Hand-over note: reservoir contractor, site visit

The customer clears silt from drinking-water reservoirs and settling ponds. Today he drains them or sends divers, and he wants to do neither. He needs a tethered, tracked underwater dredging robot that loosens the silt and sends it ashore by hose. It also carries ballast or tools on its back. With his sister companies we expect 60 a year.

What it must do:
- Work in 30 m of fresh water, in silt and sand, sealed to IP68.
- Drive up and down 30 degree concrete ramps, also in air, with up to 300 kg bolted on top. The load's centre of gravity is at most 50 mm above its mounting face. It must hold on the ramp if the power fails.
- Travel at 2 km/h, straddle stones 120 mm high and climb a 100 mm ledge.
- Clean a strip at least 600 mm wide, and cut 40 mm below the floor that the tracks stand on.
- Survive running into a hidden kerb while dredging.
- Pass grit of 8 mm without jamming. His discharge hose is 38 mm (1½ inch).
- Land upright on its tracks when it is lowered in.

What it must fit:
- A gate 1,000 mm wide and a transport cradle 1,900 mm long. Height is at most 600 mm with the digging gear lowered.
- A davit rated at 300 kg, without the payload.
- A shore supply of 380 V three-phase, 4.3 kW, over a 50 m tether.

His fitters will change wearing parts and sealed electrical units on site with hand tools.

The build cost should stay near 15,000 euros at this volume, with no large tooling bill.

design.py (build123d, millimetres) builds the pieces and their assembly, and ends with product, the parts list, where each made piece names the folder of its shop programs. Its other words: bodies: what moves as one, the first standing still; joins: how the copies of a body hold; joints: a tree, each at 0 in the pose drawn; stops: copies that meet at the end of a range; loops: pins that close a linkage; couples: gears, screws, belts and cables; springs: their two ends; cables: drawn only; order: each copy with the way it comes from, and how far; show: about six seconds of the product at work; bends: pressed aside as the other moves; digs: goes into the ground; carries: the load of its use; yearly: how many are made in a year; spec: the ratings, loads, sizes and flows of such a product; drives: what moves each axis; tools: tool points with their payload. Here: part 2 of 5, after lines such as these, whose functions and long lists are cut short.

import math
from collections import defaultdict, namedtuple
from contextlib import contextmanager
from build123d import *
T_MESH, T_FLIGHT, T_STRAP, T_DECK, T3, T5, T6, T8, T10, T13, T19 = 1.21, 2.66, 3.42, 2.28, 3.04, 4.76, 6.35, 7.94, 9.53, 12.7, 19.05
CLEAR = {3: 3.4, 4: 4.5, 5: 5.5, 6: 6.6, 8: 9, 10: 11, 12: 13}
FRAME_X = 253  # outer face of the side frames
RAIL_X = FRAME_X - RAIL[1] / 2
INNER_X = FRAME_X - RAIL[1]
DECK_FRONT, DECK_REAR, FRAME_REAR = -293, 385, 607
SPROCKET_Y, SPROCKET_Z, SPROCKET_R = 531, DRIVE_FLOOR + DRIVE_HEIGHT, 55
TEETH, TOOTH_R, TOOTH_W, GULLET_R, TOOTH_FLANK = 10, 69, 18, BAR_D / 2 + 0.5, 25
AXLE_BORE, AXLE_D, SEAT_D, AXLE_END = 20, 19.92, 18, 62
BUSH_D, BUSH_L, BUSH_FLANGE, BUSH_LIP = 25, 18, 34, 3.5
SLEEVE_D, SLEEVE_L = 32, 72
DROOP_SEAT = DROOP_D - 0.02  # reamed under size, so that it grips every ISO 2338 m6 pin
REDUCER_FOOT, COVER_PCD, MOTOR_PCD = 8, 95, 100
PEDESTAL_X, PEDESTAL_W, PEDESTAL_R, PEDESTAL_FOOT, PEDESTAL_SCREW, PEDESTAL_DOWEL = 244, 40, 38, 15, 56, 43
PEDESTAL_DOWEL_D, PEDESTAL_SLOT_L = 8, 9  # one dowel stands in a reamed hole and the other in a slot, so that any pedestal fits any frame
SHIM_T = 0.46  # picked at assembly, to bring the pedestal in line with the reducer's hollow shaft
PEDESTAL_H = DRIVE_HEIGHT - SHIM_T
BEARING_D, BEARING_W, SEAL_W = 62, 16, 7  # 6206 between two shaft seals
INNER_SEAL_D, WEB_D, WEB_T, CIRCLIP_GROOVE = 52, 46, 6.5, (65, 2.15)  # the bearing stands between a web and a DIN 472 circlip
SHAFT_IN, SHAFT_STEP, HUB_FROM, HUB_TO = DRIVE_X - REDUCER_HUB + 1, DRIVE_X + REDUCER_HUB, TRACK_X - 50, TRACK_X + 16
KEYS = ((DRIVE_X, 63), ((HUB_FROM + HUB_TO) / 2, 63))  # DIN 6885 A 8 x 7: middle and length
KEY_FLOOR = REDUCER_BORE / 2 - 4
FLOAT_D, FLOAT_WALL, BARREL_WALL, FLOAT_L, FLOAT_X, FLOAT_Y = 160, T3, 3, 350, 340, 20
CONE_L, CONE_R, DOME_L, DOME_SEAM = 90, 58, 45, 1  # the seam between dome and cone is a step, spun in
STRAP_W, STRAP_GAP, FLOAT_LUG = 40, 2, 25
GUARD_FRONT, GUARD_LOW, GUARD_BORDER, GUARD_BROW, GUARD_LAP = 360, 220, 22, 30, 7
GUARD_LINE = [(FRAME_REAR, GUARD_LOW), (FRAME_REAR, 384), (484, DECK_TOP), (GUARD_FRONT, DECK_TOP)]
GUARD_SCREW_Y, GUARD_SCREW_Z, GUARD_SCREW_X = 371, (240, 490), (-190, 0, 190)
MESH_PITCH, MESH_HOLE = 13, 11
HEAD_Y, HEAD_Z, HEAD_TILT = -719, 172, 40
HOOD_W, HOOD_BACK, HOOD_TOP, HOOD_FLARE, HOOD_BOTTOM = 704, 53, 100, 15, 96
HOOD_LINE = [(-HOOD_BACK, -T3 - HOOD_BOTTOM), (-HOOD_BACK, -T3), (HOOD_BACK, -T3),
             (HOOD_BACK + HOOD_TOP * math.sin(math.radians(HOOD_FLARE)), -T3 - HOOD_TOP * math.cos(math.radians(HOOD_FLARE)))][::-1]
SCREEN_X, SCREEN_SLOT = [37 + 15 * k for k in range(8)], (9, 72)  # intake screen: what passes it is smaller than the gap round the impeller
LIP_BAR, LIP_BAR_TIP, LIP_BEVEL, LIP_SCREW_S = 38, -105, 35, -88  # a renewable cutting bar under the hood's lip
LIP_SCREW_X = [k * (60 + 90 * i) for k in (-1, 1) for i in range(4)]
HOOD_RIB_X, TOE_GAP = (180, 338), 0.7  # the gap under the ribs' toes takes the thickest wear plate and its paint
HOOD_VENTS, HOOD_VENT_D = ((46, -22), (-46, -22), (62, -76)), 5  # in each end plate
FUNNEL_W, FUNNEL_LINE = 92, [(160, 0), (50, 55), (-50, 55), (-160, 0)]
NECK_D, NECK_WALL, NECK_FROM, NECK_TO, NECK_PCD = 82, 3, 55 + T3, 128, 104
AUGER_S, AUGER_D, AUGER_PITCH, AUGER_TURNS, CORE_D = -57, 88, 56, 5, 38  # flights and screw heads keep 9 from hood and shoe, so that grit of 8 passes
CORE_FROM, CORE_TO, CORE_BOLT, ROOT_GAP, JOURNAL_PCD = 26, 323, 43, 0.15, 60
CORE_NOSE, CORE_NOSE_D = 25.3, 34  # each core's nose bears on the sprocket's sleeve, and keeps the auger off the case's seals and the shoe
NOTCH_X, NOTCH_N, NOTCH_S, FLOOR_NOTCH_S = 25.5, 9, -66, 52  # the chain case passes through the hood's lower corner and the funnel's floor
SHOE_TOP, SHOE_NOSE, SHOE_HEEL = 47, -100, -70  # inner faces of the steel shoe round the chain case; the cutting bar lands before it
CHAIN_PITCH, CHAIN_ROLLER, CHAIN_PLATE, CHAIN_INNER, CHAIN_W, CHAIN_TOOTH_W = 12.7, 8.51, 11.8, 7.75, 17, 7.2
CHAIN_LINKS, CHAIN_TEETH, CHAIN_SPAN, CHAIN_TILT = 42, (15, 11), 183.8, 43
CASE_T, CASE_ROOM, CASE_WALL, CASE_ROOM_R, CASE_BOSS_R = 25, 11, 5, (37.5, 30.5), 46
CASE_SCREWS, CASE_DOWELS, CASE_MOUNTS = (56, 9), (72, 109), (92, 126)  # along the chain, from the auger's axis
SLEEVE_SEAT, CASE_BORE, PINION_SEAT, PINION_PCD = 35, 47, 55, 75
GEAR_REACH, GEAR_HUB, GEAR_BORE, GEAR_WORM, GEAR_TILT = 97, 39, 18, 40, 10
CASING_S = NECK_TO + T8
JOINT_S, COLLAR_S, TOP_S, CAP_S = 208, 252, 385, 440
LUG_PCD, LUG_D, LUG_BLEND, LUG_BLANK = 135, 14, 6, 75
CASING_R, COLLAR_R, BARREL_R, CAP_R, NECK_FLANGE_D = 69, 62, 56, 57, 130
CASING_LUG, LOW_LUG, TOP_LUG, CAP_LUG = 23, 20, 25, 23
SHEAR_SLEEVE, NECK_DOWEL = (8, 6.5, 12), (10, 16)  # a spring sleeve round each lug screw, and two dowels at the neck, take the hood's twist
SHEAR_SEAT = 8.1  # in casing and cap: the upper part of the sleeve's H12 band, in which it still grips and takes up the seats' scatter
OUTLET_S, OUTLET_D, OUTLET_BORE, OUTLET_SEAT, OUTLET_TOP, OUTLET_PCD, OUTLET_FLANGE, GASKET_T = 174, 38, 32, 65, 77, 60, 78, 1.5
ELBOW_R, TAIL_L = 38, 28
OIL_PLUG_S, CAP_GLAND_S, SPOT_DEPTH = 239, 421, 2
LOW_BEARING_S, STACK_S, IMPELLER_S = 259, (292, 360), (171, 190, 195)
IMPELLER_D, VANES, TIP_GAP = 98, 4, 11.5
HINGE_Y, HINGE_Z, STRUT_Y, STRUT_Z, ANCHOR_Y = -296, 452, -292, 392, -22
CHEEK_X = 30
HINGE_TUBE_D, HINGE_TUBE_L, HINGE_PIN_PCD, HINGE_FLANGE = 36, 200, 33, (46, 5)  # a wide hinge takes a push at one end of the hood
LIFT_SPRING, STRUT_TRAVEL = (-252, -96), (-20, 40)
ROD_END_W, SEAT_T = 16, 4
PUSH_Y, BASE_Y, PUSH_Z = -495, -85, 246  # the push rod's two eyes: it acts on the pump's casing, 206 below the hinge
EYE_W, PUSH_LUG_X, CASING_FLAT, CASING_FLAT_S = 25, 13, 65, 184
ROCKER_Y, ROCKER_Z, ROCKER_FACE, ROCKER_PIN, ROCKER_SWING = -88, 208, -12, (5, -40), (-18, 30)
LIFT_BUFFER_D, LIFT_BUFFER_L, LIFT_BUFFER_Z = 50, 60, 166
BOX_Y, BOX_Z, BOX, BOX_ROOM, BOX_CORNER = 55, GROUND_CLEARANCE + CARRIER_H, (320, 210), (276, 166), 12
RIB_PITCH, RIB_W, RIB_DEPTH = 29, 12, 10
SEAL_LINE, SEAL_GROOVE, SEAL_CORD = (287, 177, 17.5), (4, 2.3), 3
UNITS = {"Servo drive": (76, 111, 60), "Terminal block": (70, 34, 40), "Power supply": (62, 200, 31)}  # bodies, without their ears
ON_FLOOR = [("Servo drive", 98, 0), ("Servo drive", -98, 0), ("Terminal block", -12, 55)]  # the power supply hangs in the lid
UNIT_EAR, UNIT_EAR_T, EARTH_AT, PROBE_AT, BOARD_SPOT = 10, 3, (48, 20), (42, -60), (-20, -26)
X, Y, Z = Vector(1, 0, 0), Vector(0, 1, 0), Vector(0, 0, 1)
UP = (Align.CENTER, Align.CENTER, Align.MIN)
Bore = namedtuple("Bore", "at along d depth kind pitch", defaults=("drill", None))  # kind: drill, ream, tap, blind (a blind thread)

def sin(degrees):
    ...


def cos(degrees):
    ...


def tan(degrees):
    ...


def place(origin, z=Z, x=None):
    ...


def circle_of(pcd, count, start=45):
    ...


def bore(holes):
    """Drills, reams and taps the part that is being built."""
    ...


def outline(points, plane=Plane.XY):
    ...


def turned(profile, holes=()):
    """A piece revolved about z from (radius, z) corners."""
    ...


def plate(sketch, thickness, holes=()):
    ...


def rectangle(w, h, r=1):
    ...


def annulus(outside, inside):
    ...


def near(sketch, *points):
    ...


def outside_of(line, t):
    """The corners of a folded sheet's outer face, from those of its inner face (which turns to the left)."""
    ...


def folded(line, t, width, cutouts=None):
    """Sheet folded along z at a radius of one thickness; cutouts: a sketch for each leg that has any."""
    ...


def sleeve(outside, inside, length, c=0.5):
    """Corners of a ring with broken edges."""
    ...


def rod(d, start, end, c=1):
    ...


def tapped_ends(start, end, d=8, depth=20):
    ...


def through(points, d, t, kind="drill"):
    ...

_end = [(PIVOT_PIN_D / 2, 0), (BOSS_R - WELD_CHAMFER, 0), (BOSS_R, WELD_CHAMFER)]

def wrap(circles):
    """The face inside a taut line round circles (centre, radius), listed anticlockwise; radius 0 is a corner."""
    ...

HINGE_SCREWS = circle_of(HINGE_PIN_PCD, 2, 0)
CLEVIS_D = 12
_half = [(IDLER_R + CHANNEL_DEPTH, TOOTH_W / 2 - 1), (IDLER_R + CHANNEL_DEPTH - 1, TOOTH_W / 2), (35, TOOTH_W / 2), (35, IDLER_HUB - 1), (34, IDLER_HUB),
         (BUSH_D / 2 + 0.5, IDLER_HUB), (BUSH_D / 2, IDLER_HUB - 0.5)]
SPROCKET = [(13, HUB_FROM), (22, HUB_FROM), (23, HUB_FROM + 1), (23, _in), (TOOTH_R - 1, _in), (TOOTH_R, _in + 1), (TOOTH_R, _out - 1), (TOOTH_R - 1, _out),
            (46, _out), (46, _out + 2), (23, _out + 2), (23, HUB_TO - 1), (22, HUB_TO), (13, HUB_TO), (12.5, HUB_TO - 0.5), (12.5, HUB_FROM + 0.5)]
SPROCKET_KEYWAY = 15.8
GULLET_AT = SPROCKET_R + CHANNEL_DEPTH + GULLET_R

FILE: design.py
def gullet():
    """The seat of a drive bar and its two straight flanks, half a pitch from the x axis."""
    reach = 14
    half = GULLET_R / cos(TOOTH_FLANK) + reach * tan(TOOTH_FLANK)
    return wrap([((GULLET_AT, 0), GULLET_R), ((GULLET_AT + reach, -half), 0), ((GULLET_AT + reach, half), 0)]).rotate(Axis.Z, 180 / TEETH)


def sprocket_windows():
    with BuildSketch() as s:
        with PolarLocations(35.5, 6, 30):
            Trapezoid(25, 15, 72, rotation=90)
        fillet(s.vertices(), 4.3)
    return s.sketch


def make_sprocket():
    """Its key bears on 55 x 3: 55 MPa at the rated torque and 121 at the peak."""
    seat = gullet()
    with BuildPart() as p:
        revolve(outline(SPROCKET, Plane.XZ), Axis.Z)
        with BuildSketch(Plane.XY.offset(HUB_FROM)):
            with PolarLocations(0, TEETH):
                add(seat)
            add(sprocket_windows())
            Rectangle(SPROCKET_KEYWAY, 8, align=(Align.MIN, Align.CENTER))
        extrude(amount=HUB_TO - HUB_FROM, mode=Mode.SUBTRACT)
    return p.part


SHAFT_OUT = HUB_TO - 0.5
BEARING_SEAT = SEAL_W + WEB_T  # from the pedestal's inner face
BEARING_FROM = PEDESTAL_X - PEDESTAL_W / 2 + BEARING_SEAT
SHAFT_ROUNDS = _inner, _seat, _outer = 17.5, 15.005, 14.97  # radii of the inner seal's track, the bearing's seat and the outer seal's track: hardened and ground
DRIVE_SHAFT = [(0, SHAFT_IN), (11.49, SHAFT_IN), (12.49, SHAFT_IN + 1), (12.49, SHAFT_STEP), (16.5, SHAFT_STEP), (_inner, SHAFT_STEP + 2), (_inner, BEARING_FROM),
               (_seat, BEARING_FROM), (_seat, BEARING_FROM + BEARING_W), (_outer, BEARING_FROM + BEARING_W + 1), (_outer, HUB_FROM - 1), (14.4, HUB_FROM),
               (12.49, HUB_FROM), (12.49, SHAFT_OUT - 1), (11.49, SHAFT_OUT), (0, SHAFT_OUT)]
DRIVE_SHAFT_HOLES = tapped_ends(SHAFT_IN, SHAFT_OUT, depth=16)


def keyseat(middle, length, width, floor):
    """Cuts a round-ended keyseat on the +x side of the shaft that is being built."""
    with BuildSketch(Plane.YZ.offset(floor)) as s:
        with Locations((0, middle)):
            SlotOverall(length, width, rotation=90)
    extrude(s.sketch, amount=width, mode=Mode.SUBTRACT)


def make_drive_shaft():
    with BuildPart() as p:
        revolve(outline(DRIVE_SHAFT, Plane.XZ), Axis.Z)
        for middle, length in KEYS:
            keyseat(middle, length, 8, KEY_FLOOR)
        bore(DRIVE_SHAFT_HOLES)
    return p.part


PEDESTAL_L, PEDESTAL_WINDOW, PEDESTAL_WINDOW_Y = 2 * PEDESTAL_SCREW + 20, (38, 18, 6), -48
PEDESTAL_SOLE = Plane((0, -PEDESTAL_H, PEDESTAL_W / 2), x_dir=X, z_dir=-Y)
PEDESTAL_HOLES = [Bore(PEDESTAL_SOLE.origin + X * k * PEDESTAL_SCREW, Y, CLEAR[8], PEDESTAL_FOOT + 1) for k in (-1, 1)]


# The room between the seals is full of the reducer's oil, which the compensator keeps above the water's pressure
PORT_Z = SEAL_W + WEB_T / 2
PORT_FACE = PEDESTAL_R - 0.5  # a flat on the crown seats the hose nipple's sealing ring
PEDESTAL_PORT = [Bore((0, PORT_FACE, PORT_Z), -Y, 3, PORT_FACE - WEB_D / 2 + 1), Bore((0, PORT_FACE, PORT_Z), -Y, 6, 6.5, "blind")]


def pedestal_side():
    """The shaft is the origin; y is up."""
    web, foot, top = 29, PEDESTAL_L / 2, PEDESTAL_FOOT - PEDESTAL_H
    with BuildSketch() as s:
        Polygon((-foot, -PEDESTAL_H), (foot, -PEDESTAL_H), (foot, top), (web, top), (web, 0), (-web, 0), (-web, top), (-foot, top), align=None)
        Circle(PEDESTAL_R)
        split(bisect_by=Plane((0, PORT_FACE, 0), z_dir=-Y))
        fillet(s.vertices().filter_by(lambda v: abs(abs(v.X) - web) < 0.01), 7.5)
    return s.sketch


def dowel_seats():
    """The hole and the slot in the pedestal's sole."""
    with BuildSketch() as s:
        with Locations((-PEDESTAL_DOWEL, 0)):
            Circle(PEDESTAL_DOWEL_D / 2)
        with Locations((PEDESTAL_DOWEL, 0)):
            SlotOverall(PEDESTAL_SLOT_L, PEDESTAL_DOWEL_D)
    return s.sketch


def make_pedestal():
    with BuildPart() as p:
        extrude(pedestal_side(), amount=PEDESTAL_W)
        Hole(WEB_D / 2)
        with Locations((0, 0, PEDESTAL_W)):
            CounterSinkHole(BEARING_D / 2, BEARING_D / 2 + 0.5, PEDESTAL_W - BEARING_SEAT, 90)
        with Locations(place((0, 0, 0), -Z)):
            CounterSinkHole(INNER_SEAL_D / 2, INNER_SEAL_D / 2 + 0.5, SEAL_W, 90)
        with Locations((0, 0, BEARING_SEAT + BEARING_W)):
            Cylinder(CIRCLIP_GROOVE[0] / 2, CIRCLIP_GROOVE[1], align=UP, mode=Mode.SUBTRACT)
        with BuildSketch(), Locations((0, PEDESTAL_WINDOW_Y)):
            RectangleRounded(*PEDESTAL_WINDOW)
        extrude(amount=PEDESTAL_W, mode=Mode.SUBTRACT)
        extrude(PEDESTAL_SOLE.location * dowel_seats(), amount=PEDESTAL_FOOT + 1, dir=Y, mode=Mode.SUBTRACT)
        bore([*PEDESTAL_HOLES, *PEDESTAL_PORT])
    return p.part


def make_pedestal_shim():
    with BuildSketch() as s:
        RectangleRounded(PEDESTAL_L, PEDESTAL_W, 2)
        with Locations(*[(k * y, 0) for y in (PEDESTAL_SCREW, PEDESTAL_DOWEL) for k in (-1, 1)]):
            Circle(CLEAR[8] / 2, mode=Mode.SUBTRACT)
    return plate(s.sketch, SHIM_T)


SHAFT_CAP_T = 6
SHAFT_CAP = [(CLEAR[8] / 2, 0), (19.5, 0), (20, 0.5), (20, SHAFT_CAP_T - 2), (18, SHAFT_CAP_T), (CLEAR[8] / 2, SHAFT_CAP_T)]


def make_shaft_cap():
    return turned(SHAFT_CAP)


COVER_T = 4
REDUCER_COVER = [(24, 0), (54.5, 0), (55, 0.5), (55, COVER_T - 0.5), (54.5, COVER_T), (27, COVER_T), (27, 21), (25, 23), (0, 23), (0, 20), (24, 20)]
COVER_HOLES = through(circle_of(COVER_PCD, 4), CLEAR[8], COVER_T)


def make_reducer_cover():
    return turned(REDUCER_COVER, COVER_HOLES)


# ================================================================ floats
def make_float_barrel():
    return plate(annulus(FLOAT_D, FLOAT_D - 2 * BARREL_WALL), FLOAT_L)


def float_end_line(inset, steps=12):
    """(radius, z) from the tip to the rim, on the outer face or that far inside it."""
    a, b, lean = CONE_R - DOME_SEAM - inset, DOME_L - inset, math.atan2(FLOAT_D / 2 - CONE_R, CONE_L)
    dome = [(a * sin(k * 86 / steps), DOME_L - b * cos(k * 86 / steps)) for k in range(steps + 1)]
    r, z = dome[-1][0] + 0.1, dome[-1][1] + 1 + inset / 3
    return [*dome, (r, z), (r + DOME_SEAM, z + DOME_SEAM), (FLOAT_D / 2 - inset * math.cos(lean), DOME_L + CONE_L - (T3 - inset) * math.sin(lean))]


def make_float_end():
    outer, inner = float_end_line(0), float_end_line(FLOAT_WALL)
    with BuildPart() as p:
        with BuildSketch(Plane.XZ):
            with BuildLine():
                for line in (outer, inner):
                    Spline(*line[:-3], tangents=((1, 0), (0.09, 1)))
                    Polyline(*line[-4:])
                Line(outer[0], inner[0])
                Line(outer[-1], inner[-1])
            make_face()
        revolve(axis=Axis.Z)
    return p.part


STRAP_EAR, STRAP_HOLE = FLOAT_X - INNER_X, FLOAT_X - RAIL_X
STRAP_OPEN = math.degrees(math.asin((STRAP_GAP / 2 + 2 * T_STRAP) / (FLOAT_D / 2 + 2 * T_STRAP)))


def make_float_strap():
    """A band whose two ears, toward -x, are drawn together by the screw that holds it."""
    t, r, g = T_STRAP, FLOAT_D / 2, STRAP_GAP / 2
    way = Vector(-cos(STRAP_OPEN), sin(STRAP_OPEN))
    knee = (way * (r + 2 * t)).X
    with BuildPart() as p:
        with BuildSketch():
            with BuildLine():
                for radius, y in ((r, g), (r + t, g + t)):
                    TangentArc((radius, 0), way * radius, tangent=(0, 1))
                    TangentArc((knee, y), way * radius, tangent=(1, 0))
                    Line((knee, y), (-STRAP_EAR, y))
                Line((-STRAP_EAR, g), (-STRAP_EAR, g + t))
                mirror(about=Plane.XZ)
            make_face()
        extrude(amount=STRAP_W / 2, both=True)
        bore([Bore((-STRAP_HOLE, g + t, 0), -Y, CLEAR[8], 2 * (g + t))])
    return p.part


# ================================================================ guard
def guard_window(leg):
    """Start and end along one leg of the guard's back, and width."""
    length = math.dist(GUARD_LINE[leg], GUARD_LINE[leg + 1])
    return (GUARD_BORDER, 14, 14)[leg], length - (14, 14, 34)[leg], 2 * (FRAME_X - GUARD_BORDER + T3)


def guard_cutouts():
    cutouts = {}
    for leg in range(3):
        a, b, width = guard_window(leg)
        with BuildSketch() as s:
            with Locations(((a + b) / 2, 0)):
                RectangleRounded(b - a, width, 3)
            if leg == 2:
                with Locations(*[(GUARD_LINE[2][0] - GUARD_SCREW_Y, x) for x in GUARD_SCREW_X]):
                    Circle(CLEAR[6] / 2, mode=Mode.ADD)
        cutouts[leg] = s.sketch
    return cutouts


def make_guard_back():
    return folded(GUARD_LINE, T3, 2 * FRAME_X, guard_cutouts())


def perforated(window):
    """A panel that laps the window all round and is pierced with hexagons inside it."""
    face, box, corner = window.face(), window.bounding_box(), MESH_HOLE / math.sqrt(3)
    field = offset(face, -2, kind=Kind.INTERSECTION).face()
    step = MESH_PITCH * math.sqrt(3) / 2
    rows, columns = int(box.size.Y / step / 2) + 1, int(box.size.X / MESH_PITCH / 2) + 1
    spots = [box.center() + Vector((i + j % 2 / 2) * MESH_PITCH, j * step) for j in range(-rows, rows + 1) for i in range(-columns, columns + 1)]
    holes = [Wire.make_polygon([c + Vector(corner * sin(60 * k), corner * cos(60 * k)) for k in range(6)]) for c in spots if field.is_inside(c)]
    return plate(Face(offset(face, GUARD_LAP).face().outer_wire(), holes), T_MESH)


def back_mesh(leg):
    a, b, width = guard_window(leg)
    return perforated(Pos((a + b) / 2, 0) * rectangle(b - a, width, 3))


def make_rear_mesh():
    return back_mesh(0)


def make_slope_mesh():
    return back_mesh(1)


def make_top_mesh():
    return back_mesh(2)


GUARD_NOTCH = PEDESTAL_R + 3


def side_window():
    inner = outside_of([*GUARD_LINE[:2], *((y, z - GUARD_BROW + GUARD_BORDER) for y, z in GUARD_LINE[2:])], T3 - GUARD_BORDER)
    front, low, r = DECK_REAR + GUARD_LAP + 2, GUARD_LOW + 14, GUARD_NOTCH + 12
    with BuildSketch() as s:
        Polygon((front, low), (SPROCKET_Y, low), (inner[0][0], SPROCKET_Z + 20), inner[1], inner[2], (front, inner[3][1]), align=None)
        with Locations((SPROCKET_Y, SPROCKET_Z - 40)):
            SlotCenterToCenter(80, 2 * r, rotation=90, mode=Mode.SUBTRACT)
        fillet(s.vertices().filter_by(lambda v: abs(v.Y - SPROCKET_Z) > 1), 3)
    return s.sketch


def make_guard_side():
    outer = outside_of(GUARD_LINE, T3)
    with BuildSketch() as s:
        Polygon(*outer, (GUARD_FRONT, GUARD_LOW), align=None)
        fillet(near(s, *outer[1:3]), 2 * T3)
        with Locations((SPROCKET_Y, SPROCKET_Z - 40)):
            SlotCenterToCenter(80, 2 * GUARD_NOTCH, rotation=90, mode=Mode.SUBTRACT)
        add(side_window(), mode=Mode.SUBTRACT)
        with Locations(*[(GUARD_SCREW_Y, z) for z in GUARD_SCREW_Z]):
            Circle(CLEAR[6] / 2, mode=Mode.SUBTRACT)
    return plate(s.sketch, T3)


def make_side_mesh():
    return perforated(side_window())


# ================================================================ hood and auger
def hood_cutouts():
    """In the back: the screen. In the bottom: the cutting bar's screws."""
    with BuildSketch() as back:
        with Locations(*[(HOOD_BACK, k * x) for k in (-1, 1) for x in SCREEN_X]):
            SlotOverall(*SCREEN_SLOT[::-1])
    with BuildSketch() as bottom, Locations(*[(-T3 - LIP_SCREW_S, x) for x in LIP_SCREW_X]):
        Circle(CLEAR[6] / 2)
    return {1: back.sketch, 2: bottom.sketch}


def make_hood():
    with BuildPart() as p:
        add(folded(HOOD_LINE, T3, HOOD_W, hood_cutouts()))
        with Locations((NOTCH_N, NOTCH_S)):
            Box(2 * HOOD_BACK, HOOD_BOTTOM, 2 * NOTCH_X, align=(Align.MAX, Align.MIN, Align.CENTER), mode=Mode.SUBTRACT)
    return p.part


HOOD_UNDER, LIP_BAR_BACK = -HOOD_BACK - T3, LIP_BAR_TIP + LIP_BAR
LIP_BAR_HOLES = through([(x, LIP_SCREW_S - LIP_BAR_TIP) for x in LIP_SCREW_X], 6, T6, "tap")


def lip_bar_blank():
    with BuildSketch() as s:
        Rectangle(HOOD_W, LIP_BAR, align=(Align.CENTER, Align.MIN))
    return s.sketch


def make_cutting_bar():
    """Its edge is the x axis, and the hood's lip lies on z = 0."""
    with BuildPart() as p:
        extrude(lip_bar_blank(), amount=T6)
        split(bisect_by=Plane((0, 0, 0), z_dir=(0, sin(LIP_BEVEL), -cos(LIP_BEVEL))))
        bore(LIP_BAR_HOLES)
    return p.part


def make_hood_rib():
    """Runs round the hood's lower corner; its toe backs the cutting bar when the lip gives"""
    under, toe = HOOD_UNDER - T6 - TOE_GAP, LIP_BAR_BACK - 18
    with BuildSketch() as s:
        Polygon((HOOD_BACK - 8, 0), (HOOD_BACK - 8, 5), (HOOD_UNDER, 14), (HOOD_UNDER - 18, 0), (HOOD_UNDER - 18, LIP_BAR_BACK), (under - 4, toe), (under, toe),
                (under, LIP_BAR_BACK), (HOOD_UNDER, LIP_BAR_BACK), (HOOD_UNDER, 0), align=None)
        fillet(near(s, (HOOD_UNDER, 0)), T3)
    return plate(s.sketch, T6)


SHOE_LINE = [(T3 - HOOD_BACK, SHOE_HEEL), (T3 - HOOD_BACK, SHOE_NOSE), (SHOE_TOP, SHOE_NOSE), (SHOE_TOP, -T3)]


def make_gearmotor_shoe():
    return folded(SHOE_LINE, T3, 2 * NOTCH_X)


def make_shoe_side():
    """Closes the shoe and ties the hood across its notch; the auger's core turns in its hole and keeps the spoil off the seal."""
    corners = [(-HOOD_BACK, -T3), (-HOOD_BACK, SHOE_NOSE - T3), (SHOE_TOP + T3, SHOE_NOSE - T3), (SHOE_TOP + T3, -T3)]
    with BuildSketch() as s:
        Polygon(*corners, align=None)
        fillet(near(s, *corners[1:3]), 2 * T3)
        fillet(near(s, corners[0]), T3 + 1)
        with Locations((0, AUGER_S)):
            Circle(CORE_D / 2 + 1, mode=Mode.SUBTRACT)
    return plate(s.sketch, T3)


def along_chain(distance):
    """(n, s) of a point on the line from the auger to the pinion."""
    return -distance * sin(CHAIN_TILT), AUGER_S + distance * cos(CHAIN_TILT)


def make_case_hanger():
    """One on each side of the chain case; it ties the hood's corner and the funnel's floor to the neck"""
    floor, neck = -FUNNEL_W / 2 - T3, -math.sqrt((NECK_D / 2) ** 2 - CASE_T ** 2)
    corners = [(HOOD_UNDER - 12, LIP_BAR_BACK), (HOOD_UNDER, LIP_BAR_BACK), (HOOD_UNDER, 0), (floor, 0), (floor, NECK_FROM), (neck, NECK_FROM), (neck, NECK_FROM + 30)]
    with BuildSketch() as s:
        add(wrap([(along_chain(CASE_MOUNTS[1]), 11), *((corner, 0) for corner in corners)]))
        with Locations(*map(along_chain, CASE_MOUNTS)):
            Circle(CLEAR[8] / 2, mode=Mode.SUBTRACT)
    return plate(s.sketch, T6)


END_PLATE_HOLES = through([(n, AUGER_S + s) for n, s in circle_of(JOURNAL_PCD, 4)], 6, T6, "tap")


def make_hood_end():
    corners = outside_of(HOOD_LINE, T3)
    with BuildSketch() as s:
        Polygon(*corners, align=None)
        fillet(near(s, *corners[1:3]), 2 * T3)
        with Locations((0, AUGER_S)):
            Circle(15.15, mode=Mode.SUBTRACT)
        with Locations(*HOOD_VENTS):
            Circle(HOOD_VENT_D / 2, mode=Mode.SUBTRACT)
    return plate(s.sketch, T6, END_PLATE_HOLES)


def funnel_cutouts():
    with BuildSketch() as s:
        with Locations((FUNNEL_LINE[1][0], 0)):
            Circle(NECK_D / 2 - NECK_WALL)
    return {1: s.sketch}


def make_funnel():
    return folded(FUNNEL_LINE, T3, FUNNEL_W, funnel_cutouts())


def funnel_side():
    outer = outside_of(FUNNEL_LINE, T3)
    return outline([(outer[0][0], 0), *outer, (outer[-1][0], 0)])


def make_funnel_plate():
    return plate(funnel_side(), T3)


def make_funnel_floor():
    with BuildSketch() as s:
        add(funnel_side())
        Rectangle(2 * NOTCH_X, 2 * FLOOR_NOTCH_S, mode=Mode.SUBTRACT)
    return plate(s.sketch, T3)


def make_neck():
    return plate(annulus(NECK_D, NECK_D - 2 * NECK_WALL), NECK_TO - NECK_FROM)


NECK_SCREWS, NECK_DOWELS = circle_of(NECK_PCD, 6, 30), circle_of(NECK_PCD, 2, 0)
NECK_FLANGE_HOLES = through(NECK_DOWELS, NECK_DOWEL[0], T8, "ream")


def make_neck_flange():
    with BuildSketch() as s:
        add(annulus(NECK_FLANGE_D, NECK_D - 2 * NECK_WALL))
        with Locations(*NECK_SCREWS):
            Circle(CLEAR[6] / 2, mode=Mode.SUBTRACT)
    return plate(s.sketch, T8, NECK_FLANGE_HOLES)


def make_hood_brace():
    return plate(outline([(NECK_D / 2, 94), (240, 0), (284, 0), (284, 2), (NECK_D / 2, 116)]), T19)


JOURNAL_T = 6
_face = CORE_TO + BUSH_LIP + 1.5 - HOOD_W / 2 - T6
AUGER_JOURNAL = [*rod(AXLE_D, _face - 23, 0)[:3], (AXLE_D / 2, _face), (14.5, _face), (15, _face + 0.5), (15, 0), (40, 0), (40, JOURNAL_T - 1), (39, JOURNAL_T),
                 (21, JOURNAL_T), (21, JOURNAL_T + 4), (19, JOURNAL_T + 6), (0, JOURNAL_T + 6)]
JOURNAL_HOLES = through(circle_of(JOURNAL_PCD, 4), CLEAR[6], JOURNAL_T)


def make_auger_journal():
    return turned(AUGER_JOURNAL, JOURNAL_HOLES)


CORE_BORE = 24
AUGER_CORE = [(13, CORE_NOSE), (CORE_NOSE_D / 2, CORE_NOSE), (CORE_NOSE_D / 2, CORE_FROM), (CORE_D / 2, CORE_FROM), (CORE_D / 2, CORE_TO), (13, CORE_TO), (12.5, CORE_TO - 0.5),
              (12.5, CORE_TO - 26), (CORE_BORE / 2, CORE_TO - 26), (CORE_BORE / 2, CORE_FROM + 30), (12.5, CORE_FROM + 30), (12.5, CORE_NOSE + 0.5)]
CORE_HOLES = [Bore((CORE_D / 2, 0, CORE_BOLT), -X, 6.1, CORE_D / 2), Bore((0, 0, CORE_BOLT), -X, 6, CORE_D / 2, "tap")]


def make_auger_core():
    return turned(AUGER_CORE, CORE_HOLES)


def flight_half_height(r):
    return T_FLIGHT / 2 * math.hypot(1, AUGER_PITCH / (2 * math.pi * r))


def flight(left):
    """Half a turn of the auger's flight, pressed from a flat ring segment."""
    a, b = CORE_D / 2 + 0.1, AUGER_D / 2
    radii, hand = (a, (2 * a + b) / 3, b), -1 if left else 1
    with BuildPart() as p:
        with BuildLine() as path:
            Helix(AUGER_PITCH, AUGER_PITCH / 2, b, lefthand=left)
        with BuildSketch(Plane.XZ):
            with BuildLine():
                for k in (-1, 1):
                    Spline(*[(r, k * flight_half_height(r)) for r in radii])
                for r in (a, b):
                    Line((r, -flight_half_height(r)), (r, flight_half_height(r)))
            make_face()
        sweep(path=path.line, is_frenet=True)
        split(bisect_by=Plane((0, hand * ROOT_GAP / 2, 0), z_dir=Y * hand))
    return p.part


def make_right_hand_flight():
    return flight(False)


def make_left_hand_flight():
    return flight(True)


# ================================================================ auger's chain drive; x runs from the auger to the pinion, z across the robot
CHAIN_R = [CHAIN_PITCH / 2 / sin(180 / teeth) for teeth in CHAIN_TEETH]
CHAIN_TIP_R = [round(r + 2.3, 1) for r in CHAIN_R]
CHAIN_GULLET_R, CHAIN_FLANK = CHAIN_ROLLER / 2 + 0.1, 30


def roller_seat(k):
    """One gullet of the auger's sprocket (0) or of the pinion (1), on the x axis."""
    r, reach = CHAIN_R[k], 10
    half = CHAIN_GULLET_R / cos(CHAIN_FLANK) + reach * tan(CHAIN_FLANK)
    return wrap([((r, 0), CHAIN_GULLET_R), ((r + reach, -half), 0), ((r + reach, half), 0)])


def cut_teeth(k):
    seat = roller_seat(k)
    with BuildSketch() as s, PolarLocations(0, CHAIN_TEETH[k]):
        add(seat)
    extrude(s.sketch, amount=CHAIN_TOOTH_W / 2, both=True, mode=Mode.SUBTRACT)


def make_auger_chain():
    big = [Vector(-CHAIN_R[0], 0).rotate(Axis.Z, -360 * k / CHAIN_TEETH[0]) for k in range(5)]
    small = [Vector(CHAIN_SPAN, 0) + Vector(CHAIN_R[1], 0).rotate(Axis.Z, 360 * k / CHAIN_TEETH[1]) for k in range(3, -1, -1)]
    steps = CHAIN_LINKS // 2 - len(big) - len(small) + 2
    upper = [*big, *(big[-1] + (small[0] - big[-1]) * (k / steps) for k in range(1, steps)), *small]
    inner, outer = (wrap([((0, 0), CHAIN_R[0] + k * CHAIN_PLATE / 2), ((CHAIN_SPAN, 0), CHAIN_R[1] + k * CHAIN_PLATE / 2)]) for k in (-1, 1))
    with BuildPart() as p:
        extrude(outer, amount=CHAIN_W / 2, both=True)
        extrude(inner, amount=CHAIN_W / 2, both=True, mode=Mode.SUBTRACT)
        Box(4 * CHAIN_SPAN, CHAIN_SPAN, CHAIN_INNER, mode=Mode.SUBTRACT)
        with Locations(*upper, *[(v.X, -v.Y) for v in upper[1:-1]]):
            Cylinder(CHAIN_ROLLER / 2, CHAIN_INNER + 1)
    return p.part


CASE_BUSH_L, CASE_BUSH_LIP = CASE_T - CASE_ROOM - SEAL_W, 2
HUB_HALF, AUGER_SHAFT_D, AUGER_KEY = CASE_ROOM - CASE_BUSH_LIP - 0.2, 25, 40
SLEEVE_JOURNAL_R = SLEEVE_SEAT / 2 - 0.03
_half = [(CHAIN_TIP_R[0], CHAIN_TOOTH_W / 2 - 1), (CHAIN_TIP_R[0] - 4, CHAIN_TOOTH_W / 2), (21, CHAIN_TOOTH_W / 2), (21, HUB_HALF), (SLEEVE_JOURNAL_R, HUB_HALF),
         (SLEEVE_JOURNAL_R, CASE_T - 1), (SLEEVE_SEAT / 2 - 0.5, CASE_T), (AUGER_SHAFT_D / 2 + 0.5, CASE_T), (AUGER_SHAFT_D / 2, CASE_T - 0.5)]
AUGER_SPROCKET = [(r, -z) for r, z in _half[::-1]] + _half


def make_auger_sprocket():
    """Its sleeve runs in the case's bushes and seals, so that the case stays shut when the auger's shaft is drawn."""
    with BuildPart() as p:
        revolve(outline(AUGER_SPROCKET, Plane.XZ), Axis.Z)
        cut_teeth(0)
        Box(SPROCKET_KEYWAY, 8, 2 * CASE_T, align=(Align.MIN, Align.CENTER, Align.CENTER), mode=Mode.SUBTRACT)
    return p.part


AUGER_SHAFT_END = CORE_BOLT + 7  # short enough for the auger's halves to slide off it inside the hood
AUGER_SHAFT = rod(AUGER_SHAFT_D - 0.05, -AUGER_SHAFT_END, AUGER_SHAFT_END)
AUGER_SHAFT_HOLES = [Bore((AUGER_SHAFT_D / 2, 0, k * CORE_BOLT), -X, 6.1, AUGER_SHAFT_D) for k in (-1, 1)]


def make_auger_shaft():
    with BuildPart() as p:
        revolve(outline(AUGER_SHAFT, Plane.XZ), Axis.Z)
        keyseat(0, AUGER_KEY, 8, KEY_FLOOR)
        bore(AUGER_SHAFT_HOLES)
    return p.part


CASE_BUSH = [(SLEEVE_SEAT / 2 + 0.5, -CASE_BUSH_L), (CASE_BORE / 2 - 0.5, -CASE_BUSH_L), (CASE_BORE / 2 + 0.03, 0.5 - CASE_BUSH_L), (CASE_BORE / 2 + 0.03, 0),
             (CASE_BORE / 2 + 2, 0), (CASE_BORE / 2 + 2, CASE_BUSH_LIP), (SLEEVE_SEAT / 2 + 0.5, CASE_BUSH_LIP), (SLEEVE_SEAT / 2 + 0.02, CASE_BUSH_LIP - 0.5),
             (SLEEVE_SEAT / 2 + 0.02, 0.5 - CASE_BUSH_L)]


def make_case_bush():
    return turned(CASE_BUSH)


GEAR_NEAR, GEAR_FAR = (CASE_T + GEAR_REACH + k * GEAR_HUB for k in (-1, 1))
PINION_JOURNAL, PINION_JOURNAL_R, PINION_SEAT_R = HUB_HALF + BUSH_LIP + BUSH_L, AXLE_D / 2 + 0.02, GEAR_BORE / 2 - 0.015
_rim = [(CHAIN_TIP_R[1], CHAIN_TOOTH_W / 2 - 1), (CHAIN_TIP_R[1] - 4, CHAIN_TOOTH_W / 2), (14, CHAIN_TOOTH_W / 2), (14, HUB_HALF)]
PINION_SHAFT = [*rod(2 * PINION_SEAT_R, 1 - GEAR_FAR, 0)[:3], (PINION_SEAT_R, -GEAR_NEAR), (11, -GEAR_NEAR), (11, -HUB_HALF), *((r, -z) for r, z in _rim[::-1]), *_rim,
                (PINION_JOURNAL_R, HUB_HALF), *rod(2 * PINION_JOURNAL_R, 0, PINION_JOURNAL)[3:]]

PINION_KEY = (-CASE_T - GEAR_REACH, 50, 6, 5.5)  # DIN 6885 A 6 x 6: middle, length, width, floor


def make_pinion_shaft():
    with BuildPart() as p:
        revolve(outline(PINION_SHAFT, Plane.XZ), Axis.Z)
        cut_teeth(1)
        keyseat(*PINION_KEY)
    return p.part


RING_W, RING_DEPTH, RING_CORD = 3.3, 2, 2.5  # O-ring rebates
PINION_SCREWS, PINION_CAP_T = circle_of(PINION_PCD, 4, 0), 6
_seat, _top = HUB_HALF + BUSH_LIP + 0.2 - CASE_T, PINION_CAP_T + 7
PINION_CAP_FLOOR = _seat + BUSH_L + 2
PINION_CAP = [(BUSH_D / 2 + 0.5, _seat), (PINION_SEAT / 2 - 1, _seat), (PINION_SEAT / 2 - 0.03, _seat + 1), (PINION_SEAT / 2 - 0.03, 0), (CASE_BOSS_R, 0),
              (CASE_BOSS_R, PINION_CAP_T - 1), (CASE_BOSS_R - 1, PINION_CAP_T), (20, PINION_CAP_T), (20, _top - 2), (18, _top), (0, _top),
              (0, PINION_CAP_FLOOR), (BUSH_D / 2, PINION_CAP_FLOOR), (BUSH_D / 2, _seat + 0.5)]
PINION_CAP_HOLES = through(PINION_SCREWS, CLEAR[6], PINION_CAP_T)


def make_pinion_cap():
    return turned(PINION_CAP, PINION_CAP_HOLES)


def case_side():
    with BuildSketch() as s:
        add(wrap([((0, 0), CASE_ROOM_R[0] + CASE_WALL), ((CHAIN_SPAN, 0), CASE_ROOM_R[1] + CASE_WALL)]))
        with Locations((CHAIN_SPAN, 0)):
            Circle(CASE_BOSS_R)
        fillet(s.vertices().filter_by(lambda v: CHAIN_SPAN / 2 < v.X < CHAIN_SPAN), 10)
    return s.sketch


def case_room():
    """The chain's way, round an island that takes screws and dowels."""
    with BuildSketch() as s:
        add(wrap([((0, 0), CASE_ROOM_R[0]), ((CHAIN_SPAN, 0), CASE_ROOM_R[1])]))
        add(wrap([((CASE_SCREWS[0], 0), 18), ((CHAIN_SPAN - 43, 0), 14)]), mode=Mode.SUBTRACT)
    return s.sketch


CASE_HEAD_D, CASE_HEAD_DEPTH, CASE_DOWEL_DEPTH = 9.5, 7, 12
CASE_HOLES = [Bore((*CASE_SCREWS, CASE_T), -Z, CLEAR[5], CASE_T), Bore((CASE_SCREWS[0], -CASE_SCREWS[1], 0), Z, 5, 15, "blind"),
              *[Bore((x, 0, CASE_T), -Z, 8, 16, "blind") for x in CASE_MOUNTS], *through([(CHAIN_SPAN + x, y) for x, y in PINION_SCREWS], CLEAR[6], CASE_T)]


def make_chain_case():
    """One of two like halves, which meet at z = 0 on a film of sealant and are filled with grease."""
    with BuildPart() as p:
        extrude(case_side(), amount=CASE_T)
        extrude(case_room(), amount=CASE_ROOM, mode=Mode.SUBTRACT)
        with Locations((0, 0, CASE_T)):
            CounterSinkHole(CASE_BORE / 2, CASE_BORE / 2 + 0.3, counter_sink_angle=90)
        with Locations((CHAIN_SPAN, 0, CASE_T)):
            CounterBoreHole(PINION_SEAT / 2, PINION_SEAT / 2 + RING_W, RING_DEPTH)
        bore([Bore((*CASE_SCREWS, CASE_T), -Z, CASE_HEAD_D, CASE_HEAD_DEPTH), *[Bore((x, 0, 0), Z, 8, CASE_DOWEL_DEPTH) for x in CASE_DOWELS], *CASE_HOLES])
    return p.part


LUGS = circle_of(LUG_PCD, 4)


def lugged(r):
    """A round flange with four screw lugs, blended into it."""
    c, a, b = LUG_PCD / 2, r + LUG_BLEND, LUG_D / 2 + LUG_BLEND
    half = math.degrees(math.acos((a * a + c * c - b * b) / (2 * a * c)))
    polar = lambda radius, angle: Vector(radius * cos(angle), radius * sin(angle))
    with BuildSketch() as s:
        with BuildLine():
            for angle in range(45, 360, 90):
                lug = polar(c, angle)
                p, q = (lug + (polar(a, angle + k * half) - lug) * (LUG_D / 2 / b) for k in (-1, 1))
                RadiusArc(polar(r, angle - half), p, LUG_BLEND)
                ThreePointArc(p, polar(c + LUG_D / 2, angle), q)
                RadiusArc(q, polar(r, angle + half), LUG_BLEND)
                CenterArc((0, 0), r, angle + half, 90 - 2 * half)
        make_face()
    return s.sketch


def cut_lugs(r, start, height):
    flange = lugged(r)
    with BuildSketch(Plane.XY.offset(start)) as s:
        Circle(LUG_BLANK + 1)
        add(flange, mode=Mode.SUBTRACT)
    extrude(s.sketch, amount=height, mode=Mode.SUBTRACT)


def spot(at, along, d, depth):
    """Cuts a flat round seat into a barrel."""
    with Locations(place(at, along)):
        Cylinder(d / 2, depth, align=UP, mode=Mode.SUBTRACT)


CHAMBER_R, OIL_R, SHIELD_R, CASING_FLOOR = IMPELLER_D / 2 + TIP_GAP, 42, 49, 153
WELD_PLAY = 0.2  # casing and cap are welded on after turning, so the motor housing alone centres seal plate and end shield
PUMP_CASING = [(28, CASING_S - 3), (37.3, CASING_S - 3), (37.8, CASING_S - 2.5), (37.8, CASING_S), (NECK_FLANGE_D / 2 - 2, CASING_S), (CASING_R, CASING_S + 6),
               (CASING_R, JOINT_S - CASING_LUG), (LUG_BLANK, JOINT_S - CASING_LUG), (LUG_BLANK, JOINT_S), (CHAMBER_R + 0.6, JOINT_S),
               (CHAMBER_R, JOINT_S - 2), (CHAMBER_R, CASING_FLOOR), (28, CASING_FLOOR)]
CASING_HOLES = [*[Bore((x, y, CASING_S), Z, 6, 10, "blind") for x, y in NECK_SCREWS], *[Bore((x, y, JOINT_S), -Z, 6, 17, "blind") for x, y in LUGS]]
SLEEVE_DEPTH, NECK_DOWEL_DEPTH = SHEAR_SLEEVE[2] / 2 + 0.2, 9


def sleeve_seats(s, way, d=SHEAR_SLEEVE[0]):
    return [Bore((x, y, s), way, d, SLEEVE_DEPTH) for x, y in LUGS]


def make_pump_casing():
    with BuildPart() as p:
        revolve(outline(PUMP_CASING, Plane.XZ), Axis.Z)
        cut_lugs(CASING_R, JOINT_S - CASING_LUG, CASING_LUG)
        spot((0, OUTLET_SEAT, OUTLET_S), Y, OUTLET_D + 0.2, 10)
        spot((0, 40, OUTLET_S), Y, OUTLET_BORE, 30)
        with Locations((0, -CASING_FLAT, CASING_FLAT_S)):
            Box(2 * CASING_R, CASING_R, CASING_FLAT_S - CASING_S, align=(Align.CENTER, Align.MAX, Align.MAX), mode=Mode.SUBTRACT)
        bore([*CASING_HOLES, *sleeve_seats(JOINT_S, -Z, SHEAR_SEAT), *[Bore((x, y, CASING_S), Z, NECK_DOWEL[0], NECK_DOWEL_DEPTH) for x, y in NECK_DOWELS]])
    return p.part


def make_outlet_pipe():
    return plate(annulus(OUTLET_D, OUTLET_BORE), OUTLET_TOP - OUTLET_SEAT + T8 - 2)


OUTLET_SCREWS = circle_of(OUTLET_PCD, 4)
OUTLET_FLANGE_HOLES = through(OUTLET_SCREWS, 6, T8, "tap")


def make_outlet_flange():
    return plate(annulus(OUTLET_FLANGE, OUTLET_D + 0.2), T8, OUTLET_FLANGE_HOLES)


def flange_face():
    with BuildSketch() as s:
        add(annulus(OUTLET_FLANGE, OUTLET_BORE))
        with Locations(*OUTLET_SCREWS):
            Circle(CLEAR[6] / 2, mode=Mode.SUBTRACT)
    return s.sketch


def make_outlet_gasket():
    return plate(flange_face(), GASKET_T)


def make_elbow_flange():
    return plate(flange_face(), T8)


HOSE_TAIL = [(OUTLET_BORE / 2, 0), (OUTLET_D / 2, 0), (OUTLET_D / 2, TAIL_L - 8), (OUTLET_D / 2 + 1, TAIL_L - 8), (OUTLET_D / 2 + 1, TAIL_L - 6),
             (OUTLET_D / 2 - 1, TAIL_L), (OUTLET_BORE / 2, TAIL_L)]  # for 38 (1.5 inch) hose


def make_hose_tail():
    return turned(HOSE_TAIL)


FACE_SEAL_S = IMPELLER_S[2] + 20  # the seal sits on the wet side: the impeller backs its bellows, and depth presses its seat home
SEAL_PLATE_R, SEAL_PLATE_T, SEAL_PLATE_SCREWS, SEAL_PLATE_WEB = CHAMBER_R - WELD_PLAY, 10, circle_of(104, 4, 0), 4.5
RIM_GROOVE = (CHAMBER_R - RING_DEPTH, JOINT_S - 7.5, JOINT_S - 7.5 + RING_W)  # radius, from, to
_face, (_floor, _from, _to) = JOINT_S - SEAL_PLATE_T, RIM_GROOVE
SEAL_PLATE = [(18.5, _face), (SEAL_PLATE_R - 0.5, _face), (SEAL_PLATE_R, _face + 0.5), (SEAL_PLATE_R, _from), (_floor, _from), (_floor, _to), (SEAL_PLATE_R, _to),
              (SEAL_PLATE_R, JOINT_S), (OIL_R - 0.03, JOINT_S),
              (OIL_R - 0.03, JOINT_S + 5), (OIL_R - 1, JOINT_S + 6), (22, JOINT_S + 6), (22, FACE_SEAL_S + 11), (21, FACE_SEAL_S + 12), (9.5, FACE_SEAL_S + 12),
              (9.5, FACE_SEAL_S + 8), (15, FACE_SEAL_S + 8), (15, FACE_SEAL_S + 0.5), (15.5, FACE_SEAL_S), (18, FACE_SEAL_S), (18, _face + 0.5)]
SEAL_PLATE_SPOT = (9, SEAL_PLATE_T - SEAL_PLATE_WEB)
SEAL_PLATE_HOLES = [Bore((x, y, _face), Z, d, depth) for x, y in SEAL_PLATE_SCREWS for d, depth in ((CLEAR[5], SEAL_PLATE_T), SEAL_PLATE_SPOT)]


def make_seal_plate():
    """Screwed to the motor housing, so that the oil stays in when the casing is opened."""
    return turned(SEAL_PLATE, SEAL_PLATE_HOLES)


LIP_SEAL_S, STATOR_SEAT = 248, 47.952  # shrunk on the stator's 96
MOTOR_HOUSING = [(OIL_R + RING_W, JOINT_S), (LUG_BLANK, JOINT_S), (LUG_BLANK, JOINT_S + LOW_LUG), (COLLAR_R, JOINT_S + LOW_LUG), (COLLAR_R, COLLAR_S), (BARREL_R, COLLAR_S),
                 (BARREL_R, TOP_S - TOP_LUG), (LUG_BLANK, TOP_S - TOP_LUG), (LUG_BLANK, TOP_S), (SHIELD_R + RING_W, TOP_S), (SHIELD_R + RING_W, TOP_S - RING_DEPTH),
                 (SHIELD_R, TOP_S - RING_DEPTH), (SHIELD_R, TOP_S - 6), (STATOR_SEAT, TOP_S - 6), (STATOR_SEAT, STACK_S[0]), (45, STACK_S[0]), (45, LOW_BEARING_S + 12),
                 (20.5, LOW_BEARING_S + 12), (20, LOW_BEARING_S + 11.5), (20, LOW_BEARING_S), (16.5, LOW_BEARING_S), (16.5, LIP_SEAL_S + 7), (17.5, LIP_SEAL_S + 7),
                 (17.5, LIP_SEAL_S + 0.5), (18, LIP_SEAL_S), (OIL_R, LIP_SEAL_S), (OIL_R, JOINT_S + RING_DEPTH), (OIL_R + RING_W, JOINT_S + RING_DEPTH)]
MOTOR_HOUSING_HOLES = [*[Bore((x, y, JOINT_S), Z, CLEAR[6], LOW_LUG) for x, y in LUGS], *[Bore((x, y, TOP_S), -Z, 6, 19, "blind") for x, y in LUGS],
                       *[Bore((x, y, JOINT_S), Z, 5, 13, "blind") for x, y in SEAL_PLATE_SCREWS],
                       Bore((COLLAR_R - SPOT_DEPTH, 0, OIL_PLUG_S), -X, 8, COLLAR_R - SPOT_DEPTH - OIL_R + 1, "tap")]
OIL_SPOT_D, GLAND_SPOT_D = 17, 23


def make_pump_motor_housing():
    with BuildPart() as p:
        revolve(outline(MOTOR_HOUSING, Plane.XZ), Axis.Z)
        cut_lugs(COLLAR_R, JOINT_S, LOW_LUG)
        cut_lugs(COLLAR_R, TOP_S - TOP_LUG, TOP_LUG)
        spot((COLLAR_R - SPOT_DEPTH, 0, OIL_PLUG_S), X, OIL_SPOT_D, 5)
        bore([*MOTOR_HOUSING_HOLES, *sleeve_seats(JOINT_S, Z), *sleeve_seats(TOP_S, -Z)])
    return p.part


END_SHIELD = [(18, TOP_S - 6), (SHIELD_R - 0.53, TOP_S - 6), (SHIELD_R - 0.03, TOP_S - 5.5), (SHIELD_R - 0.03, TOP_S + 5.5), (SHIELD_R - 0.53, TOP_S + 6), (23, TOP_S + 6),
              (23, TOP_S + 14), (22, TOP_S + 15), (15, TOP_S + 15), (15, TOP_S + 11.2), (17.5, TOP_S + 11.2), (17.5, TOP_S - 5.5)]
LEAD_HOLE, PUMP_EARTH = (35, 0), (24, 27)
SHIELD_HOLES = [Bore((*LEAD_HOLE, TOP_S + 6), -Z, 14, 12), Bore((*PUMP_EARTH, TOP_S + 6), -Z, 4, 6.5, "blind")]


def make_end_shield():
    return turned(END_SHIELD, SHIELD_HOLES)


CAP_BORE_R = SHIELD_R + WELD_PLAY
CAP_SEAM = _floor, _from, _to = CAP_R - 0.8, CAP_S - 7, CAP_S - 5.5  # the ring round its lid: radius, from, to
PUMP_CAP = [(CAP_BORE_R + 0.5, TOP_S), (LUG_BLANK, TOP_S), (LUG_BLANK, TOP_S + CAP_LUG), (CAP_R, TOP_S + CAP_LUG),
            (CAP_R, _from), (_floor, _from), (_floor, _to), (CAP_R, _to), (CAP_R, CAP_S - 3), (CAP_R - 3, CAP_S), (0, CAP_S),
            (0, CAP_S - 8), (46, CAP_S - 8), (46, TOP_S + 6), (CAP_BORE_R, TOP_S + 6), (CAP_BORE_R, TOP_S + 0.5)]
CAP_HOLES = [*[Bore((x, y, TOP_S), Z, CLEAR[6], CAP_LUG) for x, y in LUGS], Bore((CAP_R - SPOT_DEPTH, 0, CAP_GLAND_S), -X, 16, 10.5, "tap", 1.5)]


def make_pump_cap():
    with BuildPart() as p:
        revolve(outline(PUMP_CAP, Plane.XZ), Axis.Z)
        cut_lugs(COLLAR_R, TOP_S, CAP_LUG)
        spot((CAP_R - SPOT_DEPTH, 0, CAP_GLAND_S), X, GLAND_SPOT_D, 5)
        bore([*CAP_HOLES, *sleeve_seats(TOP_S, Z, SHEAR_SEAT)])
    return p.part


def in_head(y, z):
    """(n, s) of a point of the side view."""
    y, z = y - HEAD_Y, z - HEAD_Z
    return z * cos(HEAD_TILT) - y * sin(HEAD_TILT), y * cos(HEAD_TILT) + z * sin(HEAD_TILT)


CHEEK_HOLES = through([in_head(STRUT_Y, STRUT_Z)], CLEVIS_D, T10, "ream")


def make_cheek():
    pivot = in_head(HINGE_Y, HINGE_Z)
    with BuildSketch() as s:
        add(wrap([((-36, CAP_S), 0), ((24, CAP_S), 0), ((24, CAP_S + 8), 0), (pivot, 23), (in_head(STRUT_Y, STRUT_Z), 16)]))
        with Locations(pivot):
            Circle(HINGE_TUBE_D / 2 + 0.1, mode=Mode.SUBTRACT)
    return plate(s.sketch, T10, CHEEK_HOLES)


PUSH_LUG_HOLES = through([in_head(PUSH_Y, PUSH_Z)], CLEVIS_D, T10, "ream")


def make_push_lug():
    """Welded on the flat of the pump's casing"""
    start, end, clear = CASING_S + 6, CASING_FLAT_S - 1, -CASING_R - 1
    corners = [(clear - 6, start), (-CASING_FLAT, start), (-CASING_FLAT, end), (clear, end)]
    return plate(wrap([*((corner, 0) for corner in corners), (in_head(PUSH_Y, PUSH_Z), 16)]), T10, PUSH_LUG_HOLES)


_end = IMPELLER_S[0] + 1
PUMP_SHAFT = [(0, _end), (6.49, _end), (6.99, _end + 0.5), (6.99, IMPELLER_S[2]), (8, IMPELLER_S[2]), (8.505, IMPELLER_S[2] + 1.5), (8.505, LOW_BEARING_S + 12), (10.5, LOW_BEARING_S + 12),
              (11.02, LOW_BEARING_S + 13), (11.02, STACK_S[1]), (12.5, STACK_S[1]), (12.5, TOP_S), (7.505, TOP_S), (7.505, TOP_S + 10.5), (7, TOP_S + 11), (0, TOP_S + 11)]
PUMP_SHAFT_HOLES = [Bore((0, 0, _end), Z, 5, 12, "blind")]
PUMP_KEY = (184, 16, 5, 4.5)  # DIN 6885 A 5 x 5: middle, length, width, floor


def make_pump_shaft():
    with BuildPart() as p:
        revolve(outline(PUMP_SHAFT, Plane.XZ), Axis.Z)
        keyseat(*PUMP_KEY)
        bore(PUMP_SHAFT_HOLES)
    return p.part


IMPELLER = [(7, IMPELLER_S[0]), (IMPELLER_D / 2, IMPELLER_S[0]), (IMPELLER_D / 2, IMPELLER_S[2]), (7.5, IMPELLER_S[2]), (7, IMPELLER_S[2] - 0.5)]
IMPELLER_KEYWAY = 9.7


def impeller_vanes():
    """The hub and the backward-curved vanes that stand on the shroud."""
    with BuildSketch() as s:
        Circle(13)
        for k in range(VANES):
            with BuildLine(mode=Mode.PRIVATE) as spine:
                ThreePointArc(*[Vector(r, 0).rotate(Axis.Z, a + 360 * k / VANES) for r, a in ((25, 0), (34.5, 33), (46, 58))])
            SlotArc(spine.edge(), 5)
    return s.sketch


def make_impeller():
    with BuildPart() as p:
        revolve(outline(IMPELLER, Plane.XZ), Axis.Z)
        with BuildSketch(Plane.XY.offset(IMPELLER_S[0])):
            Circle(IMPELLER_D / 2 + 1)
            add(impeller_vanes(), mode=Mode.SUBTRACT)
        extrude(amount=IMPELLER_S[1] - IMPELLER_S[0], mode=Mode.SUBTRACT)
        with Locations((0, 0, IMPELLER_S[0])):
            Box(IMPELLER_KEYWAY, PUMP_KEY[2], 30, align=(Align.MIN, Align.CENTER, Align.MIN), mode=Mode.SUBTRACT)
    return p.part


# ================================================================ lift
CLEVIS_END, PUSH_PIN_END, CLEVIS_PIN_D = CHEEK_X + T10 + 0.1, PUSH_LUG_X + T10 + 0.1, CLEVIS_D - 0.15
CLIP_GROOVE = (9, 0.4, 1.15)  # for DIN 6799: diameter, distance from the fork, width


def pin_profile(end):
    """A headed pin for a fork that reaches from -end to end."""
    d, start, width = CLIP_GROOVE[0], end + CLIP_GROOVE[1], CLIP_GROOVE[2]
    return [*rod(18, -end - 4, 0, 0.5)[:3], (9, -end), (CLEVIS_PIN_D / 2, -end), (CLEVIS_PIN_D / 2, start), (d / 2, start),
            (d / 2, start + width), (CLEVIS_PIN_D / 2, start + width), *rod(CLEVIS_PIN_D, 0, start + 5)[3:]]


CLEVIS_PIN, PUSH_ROD_PIN = pin_profile(CLEVIS_END), pin_profile(PUSH_PIN_END)
CLEVIS_SPACER = sleeve(18, 12.2, CHEEK_X - ROD_END_W / 2 - 0.5)
SPRING_SEAT = [(6.1, 0), (18, 0), (18, SEAT_T), (12.7, SEAT_T), (12.7, SEAT_T + 4), (11.7, SEAT_T + 5), (8.2, SEAT_T + 5), (8.2, SEAT_T), (6.1, SEAT_T)]
LIFT_SPRING_D, LIFT_SPRING_WIRE = 35, 4.5


HINGE_PIN_L = T13 + BUSH_LIP + BUSH_L + 2
HINGE_PIN = [*rod(AXLE_D + 0.03, -HINGE_PIN_L, 0)[:3], (AXLE_D / 2 + 0.015, 0), (HINGE_FLANGE[0] / 2, 0), *rod(HINGE_FLANGE[0], 0, HINGE_FLANGE[1], 0.5)[3:]]
HINGE_PIN_HOLES = through(HINGE_SCREWS, CLEAR[6], HINGE_FLANGE[1])


def make_hinge_tube():
    """Welded through both cheeks, and reamed through for its bushes afterwards."""
    return plate(annulus(HINGE_TUBE_D, BUSH_D), HINGE_TUBE_L)


def make_hinge_pin():
    return turned(HINGE_PIN, HINGE_PIN_HOLES)


ROCKER_EYE, ROCKER_FOOT = (BASE_Y - ROCKER_Y, PUSH_Z - ROCKER_Z), LIFT_BUFFER_Z - LIFT_BUFFER_D / 2 - ROCKER_Z
ROCKER_PLATE_HOLES = [*through([ROCKER_EYE], CLEVIS_D, T10, "ream"), *through([ROCKER_PIN], DROOP_SEAT, T10, "ream")]
ROCKER_SLEEVE_L, ROCKER_PIN_END = 2 * (CHEEK_X - BUSH_LIP - 0.5), CHEEK_X + T10 - 0.1
ROCKER_SLEEVE, ROCKER_AXLE = sleeve(SLEEVE_D, BUSH_D, ROCKER_SLEEVE_L), rod(AXLE_D, -ROCKER_PIN_END, ROCKER_PIN_END)
ROCKER_PAD_H = 46


def make_rocker_plate():
    """The pivot is the origin."""
    boss = ((0, 0), 21)
    with BuildSketch() as s:
        add(wrap([boss, (ROCKER_EYE, 14)]))
        add(wrap([((ROCKER_FACE, 0), 0), ((ROCKER_FACE, ROCKER_FOOT), 0), ((ROCKER_FACE + T10, ROCKER_FOOT), 0), (ROCKER_PIN, 11), ((19, 0), 0)]))
        Circle(SLEEVE_D / 2 + 0.1, mode=Mode.SUBTRACT)
    return plate(s.sketch, T10, ROCKER_PLATE_HOLES)


def make_rocker_pad():
    return plate(rectangle(2 * PUSH_LUG_X, ROCKER_PAD_H), T10)


def make_rocker_sleeve():
    return turned(ROCKER_SLEEVE)


def make_rocker_pin():
    """From cold-drawn bar with a yield point of at least 350 MPa: a strike of the lip bends it at nearly 290"""
    return turned(ROCKER_AXLE, tapped_ends(-ROCKER_PIN_END, ROCKER_PIN_END))


def make_clevis_pin():
    return turned(CLEVIS_PIN)


def make_push_rod_pin():
    return turned(PUSH_ROD_PIN)


def make_clevis_spacer():
    return turned(CLEVIS_SPACER)


def make_spring_seat():
    return turned(SPRING_SEAT)


def make_lift_spring():
    return plate(annulus(LIFT_SPRING_D, LIFT_SPRING_D - 2 * LIFT_SPRING_WIRE), LIFT_SPRING[1] - LIFT_SPRING[0])


# ================================================================ electrical housing
def box_outline():
    """Cooling ribs down both sides, and a screw boss in the middle of each long wall."""
    with BuildSketch() as s:
        RectangleRounded(*BOX, 6)
        with Locations(*[(k * BOX[0] / 2, (i - 2.5) * RIB_PITCH) for k in (-1, 1) for i in range(6)]):
            RectangleRounded(2 * RIB_DEPTH, RIB_PITCH - RIB_W, 8.3, mode=Mode.SUBTRACT)
        with Locations(*[(a * 75, b * BOX[1] / 2) for a in (-1, 1) for b in (-1, 1)]):
            RectangleRounded(134, 2 * RIB_DEPTH, 8.3, mode=Mode.SUBTRACT)
    return s.sketch


def seal_band(width):
    w, h, r = SEAL_LINE
    with BuildSketch() as s:
        RectangleRounded(w + width, h + width, r + width / 2)
        RectangleRounded(w - width, h - width, r - width / 2, mode=Mode.SUBTRACT)
    return s.sketch


def unit_screws(name):
    return [(0, k * (UNITS[name][1] + UNIT_EAR) / 2) for k in (-1, 1)]


FLOOR_SCREWS = [(x + a, y + b) for name, x, y in ON_FLOOR for a, b in unit_screws(name)] + [EARTH_AT]
SUPPLY_SCREWS = [(b, a) for a, b in unit_screws("Power supply")]
